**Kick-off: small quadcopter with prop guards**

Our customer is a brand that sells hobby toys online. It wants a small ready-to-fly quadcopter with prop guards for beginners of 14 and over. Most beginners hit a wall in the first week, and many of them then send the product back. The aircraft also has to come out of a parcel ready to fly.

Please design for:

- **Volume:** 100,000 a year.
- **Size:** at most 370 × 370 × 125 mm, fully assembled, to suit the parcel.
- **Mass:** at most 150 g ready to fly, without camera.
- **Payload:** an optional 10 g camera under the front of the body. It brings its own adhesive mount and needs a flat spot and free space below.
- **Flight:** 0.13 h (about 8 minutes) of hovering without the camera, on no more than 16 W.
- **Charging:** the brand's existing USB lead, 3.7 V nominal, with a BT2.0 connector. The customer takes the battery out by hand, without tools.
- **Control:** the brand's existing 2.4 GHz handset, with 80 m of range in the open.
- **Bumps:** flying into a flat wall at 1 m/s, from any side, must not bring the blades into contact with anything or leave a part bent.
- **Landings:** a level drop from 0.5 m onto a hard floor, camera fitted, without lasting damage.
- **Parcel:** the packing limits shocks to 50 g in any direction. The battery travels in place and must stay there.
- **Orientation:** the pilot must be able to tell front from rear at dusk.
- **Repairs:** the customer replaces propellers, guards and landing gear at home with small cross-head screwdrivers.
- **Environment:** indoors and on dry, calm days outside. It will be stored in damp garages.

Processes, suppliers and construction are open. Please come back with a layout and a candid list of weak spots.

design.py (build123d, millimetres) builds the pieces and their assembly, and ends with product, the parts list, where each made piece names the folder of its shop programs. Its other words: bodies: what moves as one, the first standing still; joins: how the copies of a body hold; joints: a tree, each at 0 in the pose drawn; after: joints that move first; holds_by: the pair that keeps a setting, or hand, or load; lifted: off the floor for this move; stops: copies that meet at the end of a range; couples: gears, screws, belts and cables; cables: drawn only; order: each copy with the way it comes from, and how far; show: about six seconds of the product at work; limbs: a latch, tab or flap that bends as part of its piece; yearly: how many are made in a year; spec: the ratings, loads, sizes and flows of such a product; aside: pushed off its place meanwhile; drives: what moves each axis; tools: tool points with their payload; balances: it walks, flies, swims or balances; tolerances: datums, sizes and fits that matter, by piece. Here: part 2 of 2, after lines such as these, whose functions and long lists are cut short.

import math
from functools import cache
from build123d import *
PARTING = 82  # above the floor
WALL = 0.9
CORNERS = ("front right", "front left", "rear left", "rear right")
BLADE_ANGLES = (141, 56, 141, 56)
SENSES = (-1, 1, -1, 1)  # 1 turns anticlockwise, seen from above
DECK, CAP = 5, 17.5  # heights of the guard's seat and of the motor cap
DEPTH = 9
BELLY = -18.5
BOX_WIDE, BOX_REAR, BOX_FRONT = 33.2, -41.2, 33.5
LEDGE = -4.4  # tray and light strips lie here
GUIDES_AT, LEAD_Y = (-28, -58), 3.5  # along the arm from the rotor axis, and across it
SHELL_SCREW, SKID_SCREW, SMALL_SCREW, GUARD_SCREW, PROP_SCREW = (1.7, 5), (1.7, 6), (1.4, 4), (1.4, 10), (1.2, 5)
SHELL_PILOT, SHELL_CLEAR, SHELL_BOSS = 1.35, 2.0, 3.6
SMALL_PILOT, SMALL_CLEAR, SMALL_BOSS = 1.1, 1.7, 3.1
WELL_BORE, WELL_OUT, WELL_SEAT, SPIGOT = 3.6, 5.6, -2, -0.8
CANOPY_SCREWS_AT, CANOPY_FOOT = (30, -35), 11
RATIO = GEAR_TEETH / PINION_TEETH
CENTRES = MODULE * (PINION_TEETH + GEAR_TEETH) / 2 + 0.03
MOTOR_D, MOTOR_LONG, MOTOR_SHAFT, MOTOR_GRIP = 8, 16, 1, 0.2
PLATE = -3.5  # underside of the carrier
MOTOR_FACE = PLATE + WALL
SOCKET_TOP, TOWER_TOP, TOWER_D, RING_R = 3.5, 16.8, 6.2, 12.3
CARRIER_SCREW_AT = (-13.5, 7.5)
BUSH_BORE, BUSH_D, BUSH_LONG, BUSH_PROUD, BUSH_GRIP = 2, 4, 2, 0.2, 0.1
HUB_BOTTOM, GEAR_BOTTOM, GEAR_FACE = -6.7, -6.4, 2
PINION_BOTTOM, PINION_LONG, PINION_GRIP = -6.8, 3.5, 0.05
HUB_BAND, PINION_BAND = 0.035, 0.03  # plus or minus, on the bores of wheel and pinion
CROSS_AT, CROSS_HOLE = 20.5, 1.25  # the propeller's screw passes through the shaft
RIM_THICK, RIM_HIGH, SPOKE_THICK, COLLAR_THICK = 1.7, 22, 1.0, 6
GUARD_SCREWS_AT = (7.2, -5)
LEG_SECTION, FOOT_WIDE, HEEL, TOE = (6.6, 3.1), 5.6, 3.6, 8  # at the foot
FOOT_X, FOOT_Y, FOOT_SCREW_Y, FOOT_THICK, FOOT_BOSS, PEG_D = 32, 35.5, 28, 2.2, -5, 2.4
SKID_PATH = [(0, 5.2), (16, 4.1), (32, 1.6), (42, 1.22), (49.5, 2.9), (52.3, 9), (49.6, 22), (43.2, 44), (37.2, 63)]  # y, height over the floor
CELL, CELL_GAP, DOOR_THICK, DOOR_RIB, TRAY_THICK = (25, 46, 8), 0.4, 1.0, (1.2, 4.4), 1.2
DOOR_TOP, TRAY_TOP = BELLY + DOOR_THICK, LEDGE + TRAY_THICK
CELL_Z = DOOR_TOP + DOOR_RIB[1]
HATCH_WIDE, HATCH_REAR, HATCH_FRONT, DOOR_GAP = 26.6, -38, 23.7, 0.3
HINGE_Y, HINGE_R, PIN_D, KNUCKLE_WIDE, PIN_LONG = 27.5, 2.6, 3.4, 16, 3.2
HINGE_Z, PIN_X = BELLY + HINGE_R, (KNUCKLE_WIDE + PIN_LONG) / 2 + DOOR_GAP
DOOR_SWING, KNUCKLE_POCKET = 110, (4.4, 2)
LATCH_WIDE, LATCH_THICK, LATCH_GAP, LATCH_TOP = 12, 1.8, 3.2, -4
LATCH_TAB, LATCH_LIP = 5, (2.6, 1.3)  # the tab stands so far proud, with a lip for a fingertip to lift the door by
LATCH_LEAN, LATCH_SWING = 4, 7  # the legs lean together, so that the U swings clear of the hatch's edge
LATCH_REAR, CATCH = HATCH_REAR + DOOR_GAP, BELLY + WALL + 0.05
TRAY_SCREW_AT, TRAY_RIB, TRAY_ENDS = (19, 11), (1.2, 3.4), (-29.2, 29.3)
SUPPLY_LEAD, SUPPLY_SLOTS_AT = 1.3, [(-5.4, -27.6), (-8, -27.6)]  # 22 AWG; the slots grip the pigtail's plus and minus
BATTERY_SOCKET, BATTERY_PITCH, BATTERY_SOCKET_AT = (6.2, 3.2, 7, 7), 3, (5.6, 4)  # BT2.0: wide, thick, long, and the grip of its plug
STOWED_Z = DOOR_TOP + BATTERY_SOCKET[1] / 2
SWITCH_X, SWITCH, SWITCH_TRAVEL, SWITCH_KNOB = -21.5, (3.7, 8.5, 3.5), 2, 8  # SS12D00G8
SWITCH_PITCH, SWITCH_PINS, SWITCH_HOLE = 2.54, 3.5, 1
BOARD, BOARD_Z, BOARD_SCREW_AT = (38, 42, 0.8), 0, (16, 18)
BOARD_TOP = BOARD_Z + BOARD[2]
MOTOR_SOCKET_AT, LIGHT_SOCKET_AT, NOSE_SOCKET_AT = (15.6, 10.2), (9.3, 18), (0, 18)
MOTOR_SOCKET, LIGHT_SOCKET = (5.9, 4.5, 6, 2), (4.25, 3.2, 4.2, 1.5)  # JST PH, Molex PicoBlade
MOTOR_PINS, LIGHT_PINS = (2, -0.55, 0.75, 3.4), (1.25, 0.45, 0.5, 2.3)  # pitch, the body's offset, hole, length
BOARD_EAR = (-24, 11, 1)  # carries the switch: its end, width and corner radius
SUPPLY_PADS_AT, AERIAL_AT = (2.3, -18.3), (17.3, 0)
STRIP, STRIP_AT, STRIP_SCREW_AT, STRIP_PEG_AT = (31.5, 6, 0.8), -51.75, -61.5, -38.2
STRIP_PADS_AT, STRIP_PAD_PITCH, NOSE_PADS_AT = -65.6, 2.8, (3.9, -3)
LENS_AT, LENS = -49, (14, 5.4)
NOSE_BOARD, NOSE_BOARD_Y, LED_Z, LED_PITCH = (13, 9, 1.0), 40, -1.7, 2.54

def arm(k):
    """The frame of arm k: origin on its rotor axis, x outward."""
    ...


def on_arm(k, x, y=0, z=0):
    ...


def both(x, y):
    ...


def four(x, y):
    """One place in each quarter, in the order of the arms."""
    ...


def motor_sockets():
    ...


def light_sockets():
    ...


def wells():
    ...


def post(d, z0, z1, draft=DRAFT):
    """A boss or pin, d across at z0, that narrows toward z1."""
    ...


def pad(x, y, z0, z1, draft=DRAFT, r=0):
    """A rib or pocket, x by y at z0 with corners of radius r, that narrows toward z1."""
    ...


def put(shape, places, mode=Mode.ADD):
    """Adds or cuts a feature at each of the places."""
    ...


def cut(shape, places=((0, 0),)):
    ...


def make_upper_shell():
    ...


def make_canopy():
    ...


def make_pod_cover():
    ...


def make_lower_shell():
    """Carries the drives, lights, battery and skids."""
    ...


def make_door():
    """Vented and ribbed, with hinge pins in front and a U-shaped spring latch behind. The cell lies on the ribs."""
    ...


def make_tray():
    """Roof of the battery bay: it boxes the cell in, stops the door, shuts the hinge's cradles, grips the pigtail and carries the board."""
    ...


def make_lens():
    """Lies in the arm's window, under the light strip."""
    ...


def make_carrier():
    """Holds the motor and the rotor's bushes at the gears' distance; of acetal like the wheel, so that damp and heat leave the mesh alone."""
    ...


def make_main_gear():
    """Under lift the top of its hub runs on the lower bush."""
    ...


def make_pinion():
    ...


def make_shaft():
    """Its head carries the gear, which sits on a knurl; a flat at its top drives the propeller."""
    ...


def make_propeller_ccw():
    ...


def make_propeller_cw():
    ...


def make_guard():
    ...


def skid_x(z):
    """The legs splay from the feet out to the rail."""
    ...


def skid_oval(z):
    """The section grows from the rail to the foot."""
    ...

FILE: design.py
@cache
def make_skid():
    half = [(y, z - PARTING) for y, z in SKID_PATH] + [(FOOT_Y, -DEPTH - FOOT_THICK / 2)]
    path = Edge.make_spline([(0, -y, z) for y, z in half[:0:-1]] + [(0, y, z) for y, z in half], tangents=[(0, 0, -1), (0, 0, 1)])
    places = [(path @ (k / 64), path % (k / 64)) for k in range(65)]
    with BuildPart() as skid:
        add(Solid.make_loft([Plane((skid_x(p.Z), p.Y, p.Z), x_dir=(1, 0, 0), z_dir=way) * skid_oval(p.Z) for p, way in places]))
        with BuildSketch(Plane.XY.offset(-DEPTH)):  # feet and pegs
            with Locations(*both(FOOT_X, (FOOT_Y + FOOT_SCREW_Y) / 2)):
                SlotCenterToCenter(FOOT_Y - FOOT_SCREW_Y, FOOT_WIDE, rotation=90)
            with Locations(*both(FOOT_X, FOOT_SCREW_Y)):
                Circle(SHELL_CLEAR / 2, mode=Mode.SUBTRACT)
        extrude(amount=-FOOT_THICK)
        for reach in (-HEEL, TOE):  # the toe takes the moment of a landing
            put(pad(FOOT_THICK - 0.02, 4, 0, reach, 0.7), [Pos(*p, -DEPTH - FOOT_THICK / 2) * Rot(0, 90, 0) for p in both(FOOT_X, FOOT_Y)])
        put(post(PEG_D, -DEPTH, FOOT_BOSS - 0.3, 0.7), both(FOOT_X, FOOT_Y))
    return skid.part


# ---- Boards
@cache
def make_main_board():
    ear_end, ear_wide, ear_round = BOARD_EAR
    with BuildPart() as board:
        with BuildSketch() as plan:
            RectangleRounded(*BOARD[:2], 2)
            Rectangle(-ear_end, ear_wide, align=(Align.MAX, Align.CENTER))
            fillet([v for v in plan.vertices() if abs(v.Y) < ear_wide], ear_round)
            with Locations((SWITCH_X, 0)), GridLocations(0, SWITCH_PITCH, 1, 3):
                Circle(SWITCH_HOLE / 2, mode=Mode.SUBTRACT)
            with Locations(*four(*BOARD_SCREW_AT)):
                Circle(SMALL_CLEAR / 2, mode=Mode.SUBTRACT)
            for places, (pitch, _, hole, _) in ((motor_sockets(), MOTOR_PINS), (light_sockets(), LIGHT_PINS)):
                with Locations(*places), GridLocations(pitch, 0, 2, 1):
                    Circle(hole / 2, mode=Mode.SUBTRACT)
        extrude(amount=BOARD[2])
    return board.part


@cache
def make_light_strip():
    with BuildPart() as strip:
        with BuildSketch():
            RectangleRounded(*STRIP[:2], 1)
            with Locations((STRIP_SCREW_AT - STRIP_AT, 0), (STRIP_PEG_AT - STRIP_AT, 0)):
                Circle(SMALL_CLEAR / 2, mode=Mode.SUBTRACT)
        extrude(amount=STRIP[2])
    return strip.part


@cache
def make_nose_board():
    with BuildPart() as board:
        with BuildSketch():
            Rectangle(*NOSE_BOARD[:2])
            with GridLocations(LED_PITCH, 0, 2, 1):
                Circle(0.45, mode=Mode.SUBTRACT)
        extrude(amount=NOSE_BOARD[2])
    return board.part


# ---- Bought parts
@cache
def make_screw(d, length):
    """Thread-forming pan head screw with a cross recess."""
    head, high = 0.95 * d, 0.83 * d
    with BuildPart() as screw:
        with BuildSketch(Plane.XZ):
            Polygon((0, -length), (0.09 * d, -length), (d / 2, 0.8 * d - length), (d / 2, 0), (head, 0), (head, 0.55 * high), (0.68 * head, high), (0, high), align=None)
        revolve(axis=Axis.Z)
        cut(pad(d, 0.25 * d, high, 0.4 * high, 8), [Rot(0, 0, 0), Rot(0, 0, 90)])
    return screw.part


@cache
def make_bush():
    with BuildPart() as bush:
        add(post(BUSH_D, 0, BUSH_LONG, 0))
        Hole(BUSH_BORE / 2)
        chamfer(bush.edges().filter_by(GeomType.CIRCLE), 0.15)
    return bush.part


@cache
def make_motor_can():
    with BuildPart() as can:
        add(post(MOTOR_D, 0, MOTOR_LONG, 0))
        chamfer(can.edges().filter_by(GeomType.CIRCLE), 0.3)
        add(post(2.6, 0, -0.5, 0))
        cut(post(MOTOR_SHAFT + 0.04, -1, MOTOR_LONG - 2, 0))
    return can.part


@cache
def make_motor_rotor():
    with BuildPart() as rotor:
        add(post(MOTOR_SHAFT, PINION_BOTTOM - MOTOR_FACE, MOTOR_LONG - 2.05, 0))
    return rotor.part


@cache
def make_battery():
    with BuildPart() as battery:
        Box(*CELL, align=(Align.CENTER, Align.CENTER, Align.MIN))
        fillet(battery.edges(), 1.5)
    return battery.part


@cache
def make_switch():
    with BuildPart() as switch:
        Box(*SWITCH, align=(Align.CENTER, Align.CENTER, Align.MIN))
        cut(pad(2.3, 3 + SWITCH_TRAVEL, 0.4, 2, 0))
        cut(pad(1.6, 1.6 + SWITCH_TRAVEL, 0, 1, 0))
        put(pad(0.5, 0.3, SWITCH[2], SWITCH[2] + SWITCH_PINS, 0), [(0, k * SWITCH_PITCH) for k in (-1, 0, 1)])
    return switch.part


@cache
def make_switch_knob():
    with BuildPart() as knob:
        add([pad(2.2, 3, 0.45, 1.95, 0), pad(1.5, 1.5, 0.45, -SWITCH_KNOB, 0)])
    return knob.part


@cache
def make_led():
    with BuildPart() as led:
        add(post(3, 0, 5.16, 0))
        fillet(led.edges().group_by(Axis.Z)[-1], 1.45)
        add(post(3.8, 0, 1, 0))
        put(pad(0.46, 0.5, 0, -4, 0), [(x * LED_PITCH / 2, 0) for x in (1, -1)])
    return led.part


def shroud(long, wide, high):
    """A socket's body, with a keyway."""
    with BuildPart() as body:
        add(pad(long, wide, 0, high, 0))
        cut(pad(long - 1, wide - 1, 1.2, high, 0))
        cut(pad(1, 1, 1.2, high, 0), [(0, wide / 2 - 0.5)])
    return body.part


@cache
def make_socket(sizes, pins):
    """A two-pin header for holes in a board."""
    pitch, offset, hole, long = pins
    with BuildPart() as socket:
        put(shroud(*sizes[:3]), [(0, offset)])
        put(post(hole - 0.1, 0, -long, 0), [(-pitch / 2, 0), (pitch / 2, 0)])
    return socket.part


@cache
def make_battery_socket():
    """The half of the in-line connector that ends the board's pigtail."""
    with BuildPart() as socket:
        add(shroud(*BATTERY_SOCKET[:3]))
    return socket.part


@cache
def make_plug(sizes, offset=0):
    """The keyed plug for a socket of these sizes."""
    long, wide, high, grip = sizes
    with BuildPart() as plug:
        put(pad(long - 0.98, wide - 0.98, 1.2, high, 0) + pad(long - 0.2, wide - 0.6, high, high + grip, 0), [(0, offset)])
        put(pad(0.9, 0.9, 2, high, 0), [(0, offset + wide / 2 - 0.6)])
    return plug.part


if __name__ == "__main__":
    UP, OVER = Pos(0, 0, PARTING), Rot(180, 0, 0)
    arms = [UP * arm(k) for k in range(4)]
    rotors = [a * Rot(0, 0, angle - 45 - 90 * k) for k, (a, angle) in enumerate(zip(arms, BLADE_ANGLES))]
    motors = [a * Pos(-CENTRES, 0) for a in arms]
    sides = [UP, UP * Rot(0, 0, 180)]
    board_top = UP * Pos(0, 0, BOARD_TOP)
    nose = UP * Pos(0, NOSE_BOARD_Y, LED_Z) * Rot(-90, 0, 0)
    supply = UP * Pos(*BATTERY_SOCKET_AT, STOWED_Z) * Rot(90, 0, 0)
    switch = UP * Pos(SWITCH_X, 0, BOARD_Z - SWITCH[2])
    shell_screw, small_screw = make_screw(*SHELL_SCREW), make_screw(*SMALL_SCREW)
    assembly = Compound(children=[
        UP * make_lower_shell(),  # Lower shell-1
        UP * make_upper_shell(),  # Upper shell-1
        UP * make_canopy(),  # Canopy-1
        *[a * make_pod_cover() for a in arms],  # Pod cover
        *[a * make_guard() for a in arms],  # Guard
        *[s * make_skid() for s in sides],  # Skid
        *[r * make_propeller_cw() for r in rotors[0::2]],  # Propeller CW
        *[r * make_propeller_ccw() for r in rotors[1::2]],  # Propeller CCW
        *[a * make_carrier() for a in arms],  # Carrier
        *[a * Pos(0, 0, z) * make_bush() for z in (PLATE - BUSH_PROUD, TOWER_TOP + BUSH_PROUD - BUSH_LONG) for a in arms],  # Bush
        *[r * make_shaft() for r in rotors],  # Rotor shaft
        *[a * make_main_gear() for a in arms],  # Main gear
        *[m * make_pinion() for m in motors],  # Pinion
        *[m * Pos(0, 0, MOTOR_FACE) * make_motor_can() for m in motors[0::2]],  # Motor
        *[m * Pos(0, 0, MOTOR_FACE) * make_motor_rotor() for m in motors[0::2]],  # Motor rotor
        *[m * Pos(0, 0, MOTOR_FACE) * make_motor_can() for m in motors[1::2]],  # Reverse motor
        *[m * Pos(0, 0, MOTOR_FACE) * make_motor_rotor() for m in motors[1::2]],  # Reverse motor rotor
        UP * make_tray(),  # Battery tray-1
        UP * make_door(),  # Battery door-1
        UP * Pos(0, 0, CELL_Z) * make_battery(),  # Battery-1
        supply * make_battery_socket(),  # Battery socket-1
        supply * make_plug(BATTERY_SOCKET),  # Battery plug-1
        switch * make_switch(),  # Switch-1
        switch * Pos(0, -SWITCH_TRAVEL / 2) * make_switch_knob(),  # Switch knob-1
        UP * Pos(0, 0, BOARD_Z) * make_main_board(),  # Main board-1
        *[board_top * s * make_socket(MOTOR_SOCKET, MOTOR_PINS) for s in motor_sockets()],  # Motor socket
        *[board_top * s * make_plug(MOTOR_SOCKET, MOTOR_PINS[1]) for s in motor_sockets()],  # Motor plug
        *[board_top * s * make_socket(LIGHT_SOCKET, LIGHT_PINS) for s in light_sockets()],  # Light socket
        *[board_top * s * make_plug(LIGHT_SOCKET, LIGHT_PINS[1]) for s in light_sockets()],  # Light plug
        *[a * Pos(STRIP_AT, 0, LEDGE + STRIP[2]) * OVER * make_light_strip() for a in arms],  # Light strip
        *[a * Pos(LENS_AT, 0) * make_lens() for a in arms[:2]],  # Front lens
        *[a * Pos(LENS_AT, 0) * make_lens() for a in arms[2:]],  # Rear lens
        nose * make_nose_board(),  # Nose board-1
        nose * Pos(0, 0, NOSE_BOARD[2]) * make_led(),  # Nose LED-1
        *[UP * Pos(p.X, p.Y, WELL_SEAT) * OVER * shell_screw for p in wells()],  # Shell screw
        *[s * Pos(*p, -DEPTH - FOOT_THICK) * OVER * make_screw(*SKID_SCREW) for s in sides for p in both(FOOT_X, FOOT_SCREW_Y)],  # Skid screw
        *[UP * Pos(0, y, CANOPY_FOOT - WALL) * OVER * small_screw for y in CANOPY_SCREWS_AT],  # Canopy screw
        *[a * Pos(*p, PLATE + WALL) * small_screw for a in arms for p in both(*CARRIER_SCREW_AT)],  # Carrier screw
        *[UP * Pos(*p, TRAY_TOP) * small_screw for p in four(*TRAY_SCREW_AT)],  # Tray screw
        *[board_top * Pos(p) * small_screw for p in four(*BOARD_SCREW_AT)],  # Board screw
        *[a * Pos(STRIP_SCREW_AT, 0, LEDGE + STRIP[2]) * small_screw for a in arms],  # Strip screw
        *[a * Pos(x, 0, DECK + COLLAR_THICK) * make_screw(*GUARD_SCREW) for a in arms for x in GUARD_SCREWS_AT],  # Guard screw
        *[r * Pos(0, 0.2 - PROP_SCREW[1] / 2, CROSS_AT) * Rot(90, 0, 0) * make_screw(*PROP_SCREW) for r in rotors],  # Propeller screw
    ])


# ---- The product
def names(piece, count):
    return [f"{piece}-{k + 1}" for k in range(count)]


def placed(p):
    """A point in the product, from one that counts from the parting."""
    return [round(v, 3) for v in Vector(p) + Vector(0, 0, PARTING)]


def moulded(folder, material="ABS", finish="white plastic"):
    return {"folder": folder, "material": material, "finish": finish}


def tapping(size):
    return {"bought": "TAPPING {}x{}".format(*size)}


def bore(z, band):
    """The tolerance of the bore that lies on a piece's axis at that height."""
    return {"at": [0, 0, round(z, 3)], "size": [-band, band]}


PROPELLERS = ["Propeller CW-1", "Propeller CCW-1", "Propeller CW-2", "Propeller CCW-2"]
LENSES = names("Front lens", 2) + names("Rear lens", 2)
MOTORS = [(f"{kind}-{n}", f"{kind} rotor-{n}") for n in (1, 2) for kind in ("Motor", "Reverse motor")]
CW_MOTOR, CCW_MOTOR = (f"coreless DC motor 8 x 16, {kind}, 3.7 V 1.7 A at 42000 rpm, 0.5 ohm" for kind in ("CW, red and blue leads", "CCW, white and black leads"))
SWITCH_NAME = "slide switch SS12D00G8, 0.5 A"
ABOVE, BELOW, FORWARD, REARWARD, INBOARD = (0, 0, 1), (0, 0, -1), (0, 1, 0), (0, -1, 0), (-1, -1, 0)
WIRE_COLOURS = {"red": "#c0281e", "blue": "#1e50c0", "black": "#151515", "white": "#f0f0f0"}


def step(copies, way=ABOVE, travel=40):
    return {"put": copies, "from": list(way), "travel": travel}


def drive_steps(n):
    """Each drive is carried to its pod by the shaft's flat, so that the carrier rests on the gear's hub."""
    return [{"group": f"spindle {n}", "steps": [{"put": [f"Rotor shaft-{n}"]}, step([f"Main gear-{n}"])]},
            {"group": f"motor {n}", "steps": [{"put": list(MOTORS[n - 1])}, step([f"Pinion-{n}"], BELOW, 10)]},
            {"group": f"drive {n}", "steps": [{"put": [f"Carrier-{n}"]}, step([f"Bush-{n}"], BELOW, 10), step([f"Bush-{n + 4}"], travel=10), step([f"@spindle {n}"], BELOW), step([f"@motor {n}"])]},
            step([f"@drive {n}"])]


def screw_way(k):
    """From the rotor's axis toward the head of its propeller's screw."""
    return [round(v, 4) for v in Vector(0, -1).rotate(Axis.Z, BLADE_ANGLES[k])]


def wire(d, colour, way, signs=(1, 1)):
    """An insulated wire along pairs of place and heading; signs mirror it into another quarter."""
    flip = lambda p: Vector(*(v * s for v, s in zip(Vector(p), (*signs, 1))))
    return {"d": d, "finish": f"{WIRE_COLOURS[colour]} plastic", "through": [["frame", placed(flip(p)), [round(v, 3) for v in flip(t).normalized()]] for p, t in way]}


def motor_lead(k, side):
    """From the motor's end cap down past the screw wells, along the arm and over the board into its plug."""
    x, y = MOTOR_SOCKET_AT
    start, top, plug = 0.5 - CENTRES, MOTOR_FACE + MOTOR_LONG, BOARD_TOP + sum(MOTOR_SOCKET[2:])
    way = [(on_arm(0, start, 1.8 * side, top), ABOVE), (on_arm(0, start - 2.6, 2 * side, top + 2.6), INBOARD), (on_arm(0, start - 5.2, 2.2 * side, top), BELOW),
           (on_arm(0, start - 5.2, 3.2 * side, 4), BELOW), (on_arm(0, start - 10.2, LEAD_Y * side, -1), INBOARD), (on_arm(0, GUIDES_AT[1], LEAD_Y * side, -1), INBOARD),
           (on_arm(0, -76, 0.5 * side - 1, 6), (-1, -1, 0.6)), ((x + 3, y + 2.4 + side, plug + 3.8), (-1, -0.8, 0)), ((x, y + side, plug), BELOW)]
    colours = ("red", "blue") if SENSES[k] < 0 else ("white", "black")
    return wire(0.8, colours[side < 0], way, four(1, 1)[k])


def light_lead(k, side):
    """From the strip's pad past the board's corner into its plug."""
    x, y = LIGHT_SOCKET_AT
    plug = BOARD_TOP + sum(LIGHT_SOCKET[2:])
    way = [(on_arm(0, STRIP_PADS_AT, side * STRIP_PAD_PITCH / 2, LEDGE + STRIP[2]), ABOVE), (on_arm(0, STRIP_PADS_AT - 3.5, 0.9 * side, -0.5), INBOARD),
           (on_arm(0, -81, 1.2 + 0.4 * side, 2), (-1, -0.8, 0.6)), ((x + 2.6 - 0.6 * side, y + 2, plug + 3.2), (-1, -0.8, 0)), ((x - LIGHT_PINS[0] / 2 * side, y, plug), BELOW)]
    return wire(0.6, "red" if (side > 0) == k % 2 else "black", way, four(1, 1)[k])


def supply_leads(side):
    """One pole of the supply. The board's pigtail goes down through its slot in the tray and is folded under the cell; unfolded, it reaches 50 mm out of the hatch, where the cell is plugged in."""
    colour, (x, y), (slot_x, slot_y) = "red" if side > 0 else "black", BATTERY_SOCKET_AT, SUPPLY_SLOTS_AT[side < 0]
    pad_x, pad_y, pole = side * SUPPLY_PADS_AT[0], SUPPLY_PADS_AT[1], x - side * BATTERY_PITCH / 2
    bend, turn, tab = 3.3 * SUPPLY_LEAD, (pole - slot_x) / 2, pole - 7
    pigtail = [((pad_x, pad_y, BOARD_TOP), ABOVE), (((pad_x + slot_x) / 2, (pad_y + slot_y) / 2, BOARD_TOP + 5.8), (slot_x - pad_x, slot_y - pad_y, 0)), ((slot_x, slot_y, BOARD_TOP), BELOW),
               ((slot_x, slot_y, STOWED_Z + bend), BELOW), ((slot_x, slot_y + bend, STOWED_Z), FORWARD), ((slot_x, y, STOWED_Z), FORWARD),
               ((slot_x + turn, y + turn, STOWED_Z), (1, 0, 0)), ((pole, y, STOWED_Z), REARWARD)]
    from_cell = [((tab, -CELL[1] / 2, CELL_Z + 4.2), REARWARD), (((tab + pole) / 2, -CELL[1] / 2 - 5 - side, (CELL_Z + 4.2 + STOWED_Z) / 2), (1, 0, -0.9)),
                 ((pole, -CELL[1] / 2, STOWED_Z), FORWARD), ((pole, y - sum(BATTERY_SOCKET[2:]), STOWED_Z), FORWARD)]
    return [wire(SUPPLY_LEAD, colour, pigtail), wire(SUPPLY_LEAD, colour, from_cell)]


def nose_lead(side):
    plug = BOARD_TOP + sum(LIGHT_SOCKET[2:])
    way = [((NOSE_PADS_AT[0], NOSE_BOARD_Y, LED_Z - NOSE_PADS_AT[1]), REARWARD), ((2.4, 29, 4.5), (-0.2, -1, 0.7)),
           ((LIGHT_PINS[0] / 2, NOSE_SOCKET_AT[1] + 3, plug + 3), REARWARD), ((LIGHT_PINS[0] / 2, NOSE_SOCKET_AT[1], plug), BELOW)]
    return wire(0.6, "red" if side > 0 else "black", way, (side, 1))


product = {
    "name": "Toy quadcopter with propeller guards",
    "yearly": 100000,
    "pieces": {
        "Lower shell": moulded("lower_shell"),
        "Upper shell": moulded("upper_shell"),
        "Canopy": moulded("canopy", finish="black plastic"),
        "Pod cover": moulded("pod_cover"),
        "Guard": moulded("guard", "PP"),
        "Skid": moulded("skid", "PP"),
        "Propeller CW": moulded("propeller_cw", "PP"),
        "Propeller CCW": moulded("propeller_ccw", "PP"),
        "Carrier": moulded("carrier", "acetal (POM)"),
        "Main gear": moulded("main_gear", "acetal (POM)"),
        "Pinion": moulded("pinion", "PA6", "#e8dfc0 plastic"),
        "Battery tray": moulded("battery_tray"),
        "Battery door": moulded("battery_door"),
        "Front lens": moulded("lens", "PC", "#35b88a plastic"),
        "Rear lens": moulded("lens", "PC", "#e8552d plastic"),
        "Rotor shaft": {"folder": "rotor_shaft", "material": "stainless steel 304", "finish": "stainless steel"},
        "Main board": {"folder": "main_board", "material": "FR4", "finish": "green plastic"},
        "Light strip": {"folder": "light_strip", "material": "FR4", "finish": "white plastic"},
        "Nose board": {"folder": "nose_board", "material": "FR4", "finish": "green plastic"},
        # The sockets are wired alike, so each diagonal has motors of its own sense (seen on the shaft), told by the colours of their leads
        "Motor": {"bought": CW_MOTOR, "material": "steel", "finish": "nickel", "grams": 3.65},
        "Motor rotor": {"bought": CW_MOTOR, "material": "steel", "finish": "steel"},
        "Reverse motor": {"bought": CCW_MOTOR, "material": "steel", "finish": "nickel", "grams": 3.65},
        "Reverse motor rotor": {"bought": CCW_MOTOR, "material": "steel", "finish": "steel"},
        "Bush": {"bought": "oil-filled sintered bronze bush 2 x 4 x 2", "material": "sintered bronze", "finish": "bronze"},
        "Battery": {"bought": "lithium polymer pouch cell 3.7 V 600 mAh 25C, 46 x 25 x 8, with protection board and thermistor", "finish": "aluminium", "grams": 16.2},
        "Battery socket": {"bought": "BetaFPV BT2.0 in-line connector, male, on a 22 AWG pigtail, 9 A (15 A in bursts)", "material": "PA6", "finish": "white plastic", "grams": 0.3},
        "Battery plug": {"bought": "BetaFPV BT2.0 in-line plug, female, on the cell's leads, 9 A (15 A in bursts)", "material": "PA6", "finish": "white plastic", "grams": 0.25},
        "Switch": {"bought": SWITCH_NAME, "material": "steel", "finish": "nickel", "grams": 0.25},
        "Switch knob": {"bought": SWITCH_NAME, "material": "PA6", "finish": "black plastic", "grams": 0.03},
        "Motor socket": {"bought": "JST B2B-PH-K socket, 2 pins, 2 A", "material": "PA6", "finish": "#efe8d4 plastic", "grams": 0.11},
        "Motor plug": {"bought": "JST PHR-2 plug, 2 pins, 2 A", "material": "PA6", "finish": "white plastic", "grams": 0.07},
        "Light socket": {"bought": "Molex 53047-0210 socket, 2 pins, 1 A", "material": "PA6", "finish": "#efe8d4 plastic", "grams": 0.05},
        "Light plug": {"bought": "Molex 51021-0200 plug, 2 pins, 1 A", "material": "PA6", "finish": "white plastic", "grams": 0.03},
        "Nose LED": {"bought": "LED 3", "finish": "clear"},
        "Shell screw": tapping(SHELL_SCREW),
        "Skid screw": tapping(SKID_SCREW),
        **{name: tapping(SMALL_SCREW) for name in ("Canopy screw", "Carrier screw", "Tray screw", "Board screw", "Strip screw")},
        "Guard screw": tapping(GUARD_SCREW),
        "Propeller screw": tapping(PROP_SCREW),
    },
    "bodies": {
        "frame": ["Lower shell-1"],
        **{f"{c} rotor": [PROPELLERS[k], f"Rotor shaft-{k + 1}", f"Main gear-{k + 1}", f"Propeller screw-{k + 1}"] for k, c in enumerate(CORNERS)},
        **{f"{c} motor": [MOTORS[k][1], f"Pinion-{k + 1}"] for k, c in enumerate(CORNERS)},
        "door": ["Battery door-1"],
        "switch knob": ["Switch knob-1"],
    },
    "joins": [
        *([f"Bush-{n + more}", f"Carrier-{n}", "press"] for n in range(1, 5) for more in (0, 4)),
        *([a, f"{b}-{n}", "press"] for n, (can, rotor) in enumerate(MOTORS, 1) for a, b in ((can, "Carrier"), (f"Rotor shaft-{n}", "Main gear"), (rotor, "Pinion"))),
        # The plugs hold by their contacts and detents, and come out by hand
        *([f"{kind} plug-{n + 1}", f"{kind} socket-{n + 1}", "press"] for kind, count in (("Motor", 4), ("Light", 5), ("Battery", 1)) for n in range(count)),
        *([socket, "Main board-1", "solder"] for socket in names("Motor socket", 4) + names("Light socket", 5)),
        ["Nose LED-1", "Nose board-1", "solder"],
        ["Switch-1", "Main board-1", "solder"],
    ],
    # The gears' bores are gauged closer than usual, so that the widest still grips; the nylon pinion is conditioned before it is pressed on
    "tolerances": {
        "Pinion": {"features": [bore(PINION_BOTTOM + PINION_LONG / 2, PINION_BAND)]},
        "Main gear": {"features": [bore(GEAR_BOTTOM + GEAR_FACE / 2, HUB_BAND)]},
    },
    "joints": [
        *({"name": f"{c} rotor", "type": "hinge", "on": "frame", "moves": f"{c} rotor", "at": placed(on_arm(k, 0, 0, DECK)), "axis": [0, 0, 1]} for k, c in enumerate(CORNERS)),
        *({"name": f"{c} motor", "type": "hinge", "on": "frame", "moves": f"{c} motor", "at": placed(on_arm(k, -CENTRES, 0, DECK)), "axis": [0, 0, 1]} for k, c in enumerate(CORNERS)),
        {"name": "door", "type": "hinge", "on": "frame", "moves": "door", "at": placed((0, HINGE_Y, HINGE_Z)), "axis": [1, 0, 0], "range": [0, DOOR_SWING], "after": {"latch": LATCH_SWING},
         "holds_by": ["latch", "Lower shell-1"], "lifted": True},
        {"name": "switch", "type": "slide", "on": "frame", "moves": "switch knob", "at": placed((SWITCH_X, 0, BOARD_Z - SWITCH[2] + 1)), "axis": [0, 1, 0], "range": [0, SWITCH_TRAVEL], "holds_by": ["Switch knob-1", "Switch-1"]},
    ],
    "limbs": [{"name": "latch", "of": "Battery door-1", "box": [[-LATCH_WIDE / 2 - 0.3, HATCH_REAR - 3, BELLY - LATCH_TAB - 1], [LATCH_WIDE / 2 + 0.3, LATCH_REAR + LATCH_THICK + LATCH_GAP / 2, LATCH_TOP - 2]],
               "at": placed((0, LATCH_REAR + LATCH_THICK / 2 + 0.8, LATCH_TOP - 2)), "axis": [1, 0, 0], "range": [0, LATCH_SWING]}],
    "stops": [{"joint": "door", "at": 0, "between": ["Battery door-1", "Battery tray-1"]}, {"joint": "door", "at": DOOR_SWING, "between": ["Battery door-1", "Lower shell-1"]}],
    "couples": [{"follows": f"{c} motor", "drive": f"{c} rotor", "ratio": -RATIO, "between": [f"Pinion-{k + 1}", f"Main gear-{k + 1}"]} for k, c in enumerate(CORNERS)],
    # The motor (0.65 mN m/A, 0.5 ohm) gives 0.7 mN m for good and 1.1 at the controller's limit of 1.8 A; times 7, at 90 %. A rotor lifts its
    # quarter of the weight, 0.32 N, at 4,700 rpm with 3.5 mN m (1 A); 0.48 N at 5,750 rpm on 3.7 V; 0.52 N at 6,000 rpm with 5.8 mN m on a fresh cell.
    "drives": [{"joint": f"{c} rotor", "by": list(MOTORS[k]), "rated": 0.0044, "peak": 0.0069, "speed": 36000} for k, c in enumerate(CORNERS)],
    # Where the optional camera would hang
    "tools": [{"on": "Lower shell-1", "at": placed((0, BOX_FRONT, BELLY)), "payload_kg": 0.01}],
    "balances": True,
    # Rails: the cell gives 3.7 V, 15 A, behind its own protection. Through 22 AWG leads, the 9 A plug, an 8 A fuse and a 35 A main transistor it feeds
    #   the motors (held to 4 x 1.8 A) and the lights (0.12 A). A regulator makes 3 V, 0.25 A, from it for controller, gyro and receiver.
    # Motors: each has a low-side transistor (5.7 A, 30 A in pulses), a 3 A flyback diode, a 25 milliohm shunt on an input of the controller, a 2 A plug,
    #   and a pair of 28 AWG leads along its arm. A blocked motor would draw 5.5 A: the controller holds it to 1.8 A, and after 0.2 s stops all four.
    # Lights: one transistor switches the four arm strips and the nose light, each on a 1 A plug and a pair of 32 AWG leads.
    # Slide switch: soldered under the board, it feeds the regulator and turns the main transistor on; off, it cuts drives, lights and logic from the cell.
    # Gyro and receiver are on the board; the aerial is 31 mm of wire with a free end.
    "cables": [
        *(lead(k, side) for lead in (motor_lead, light_lead) for k in range(4) for side in (1, -1)),
        *supply_leads(1), *supply_leads(-1), nose_lead(1), nose_lead(-1),
        wire(0.6, "white", [((*AERIAL_AT, BOARD_TOP), ABOVE), ((AERIAL_AT[0] - 9, 0, 13), (-1, 0, 0)), ((AERIAL_AT[0] - 23, 0, 13), (-1, 0, 0))]),
    ],
    "order": [
        {"put": ["Lower shell-1"]},
        step(LENSES), step(names("Light strip", 4)), step(names("Strip screw", 4)),
        {"group": "nose light", "steps": [{"put": ["Nose board-1"]}, step(["Nose LED-1"], (0, 1, 0), 10)]}, step(["@nose light"]),
        {"put": ["Battery door-1"], "path": [[0, 0, LATCH_TAB - 1], [0, 1.5, 0], [0, 0, 40]]},  # the latch is pressed while its lip passes the hatch's edge
        step(["Battery tray-1"]), step(names("Tray screw", 4)),
        *(s for n in range(1, 5) for s in drive_steps(n)), step(names("Carrier screw", 8)),
        {"group": "board", "steps": [{"put": ["Main board-1"]}, step(names("Motor socket", 4) + names("Light socket", 5), travel=10), step(["Switch-1", "Switch knob-1"], BELOW, 10)]},
        step(["@board"]), step(names("Board screw", 4)), step(names("Motor plug", 4) + names("Light plug", 5), travel=20),
        {"group": "top", "steps": [{"put": ["Upper shell-1"]}, step(["Canopy-1"]), step(names("Canopy screw", 2), BELOW, 20)]},
        step(["@top"]), step(names("Pod cover", 4)), step(names("Shell screw", 12), BELOW, 20),
        step(names("Skid", 2), BELOW, 20), step(names("Skid screw", 4), BELOW, 20),
        step(names("Guard", 4)), step(names("Guard screw", 8)),
        step(PROPELLERS, travel=20), *(step([f"Propeller screw-{k + 1}"], screw_way(k), 10) for k in range(4)),
        {"group": "supply", "steps": [{"put": ["Battery socket-1"]}, step(["Battery plug-1"], REARWARD, 15)]},
        *({**step([piece], BELOW, 20), "aside": dict.fromkeys(("Battery door-1", "latch"), [0, 0, -45])} for piece in ("Battery-1", "@supply")),
    ],
    "show": [
        {"move": {"switch": SWITCH_TRAVEL}, "seconds": 0.5},
        {"light": True, "seconds": 0.5},
        {"move": {f"{c} rotor": 360 * sense for c, sense in zip(CORNERS, SENSES)}, "seconds": 1.5},
        {"move": {f"{c} rotor": 2520 * sense for c, sense in zip(CORNERS, SENSES)}, "seconds": 3.5, "steady": True},
    ],
    "spec": {"size": [330, 330, 110], "grams": 115, "volts": 3.7, "watts": 16, "run_hours": 0.13},
}
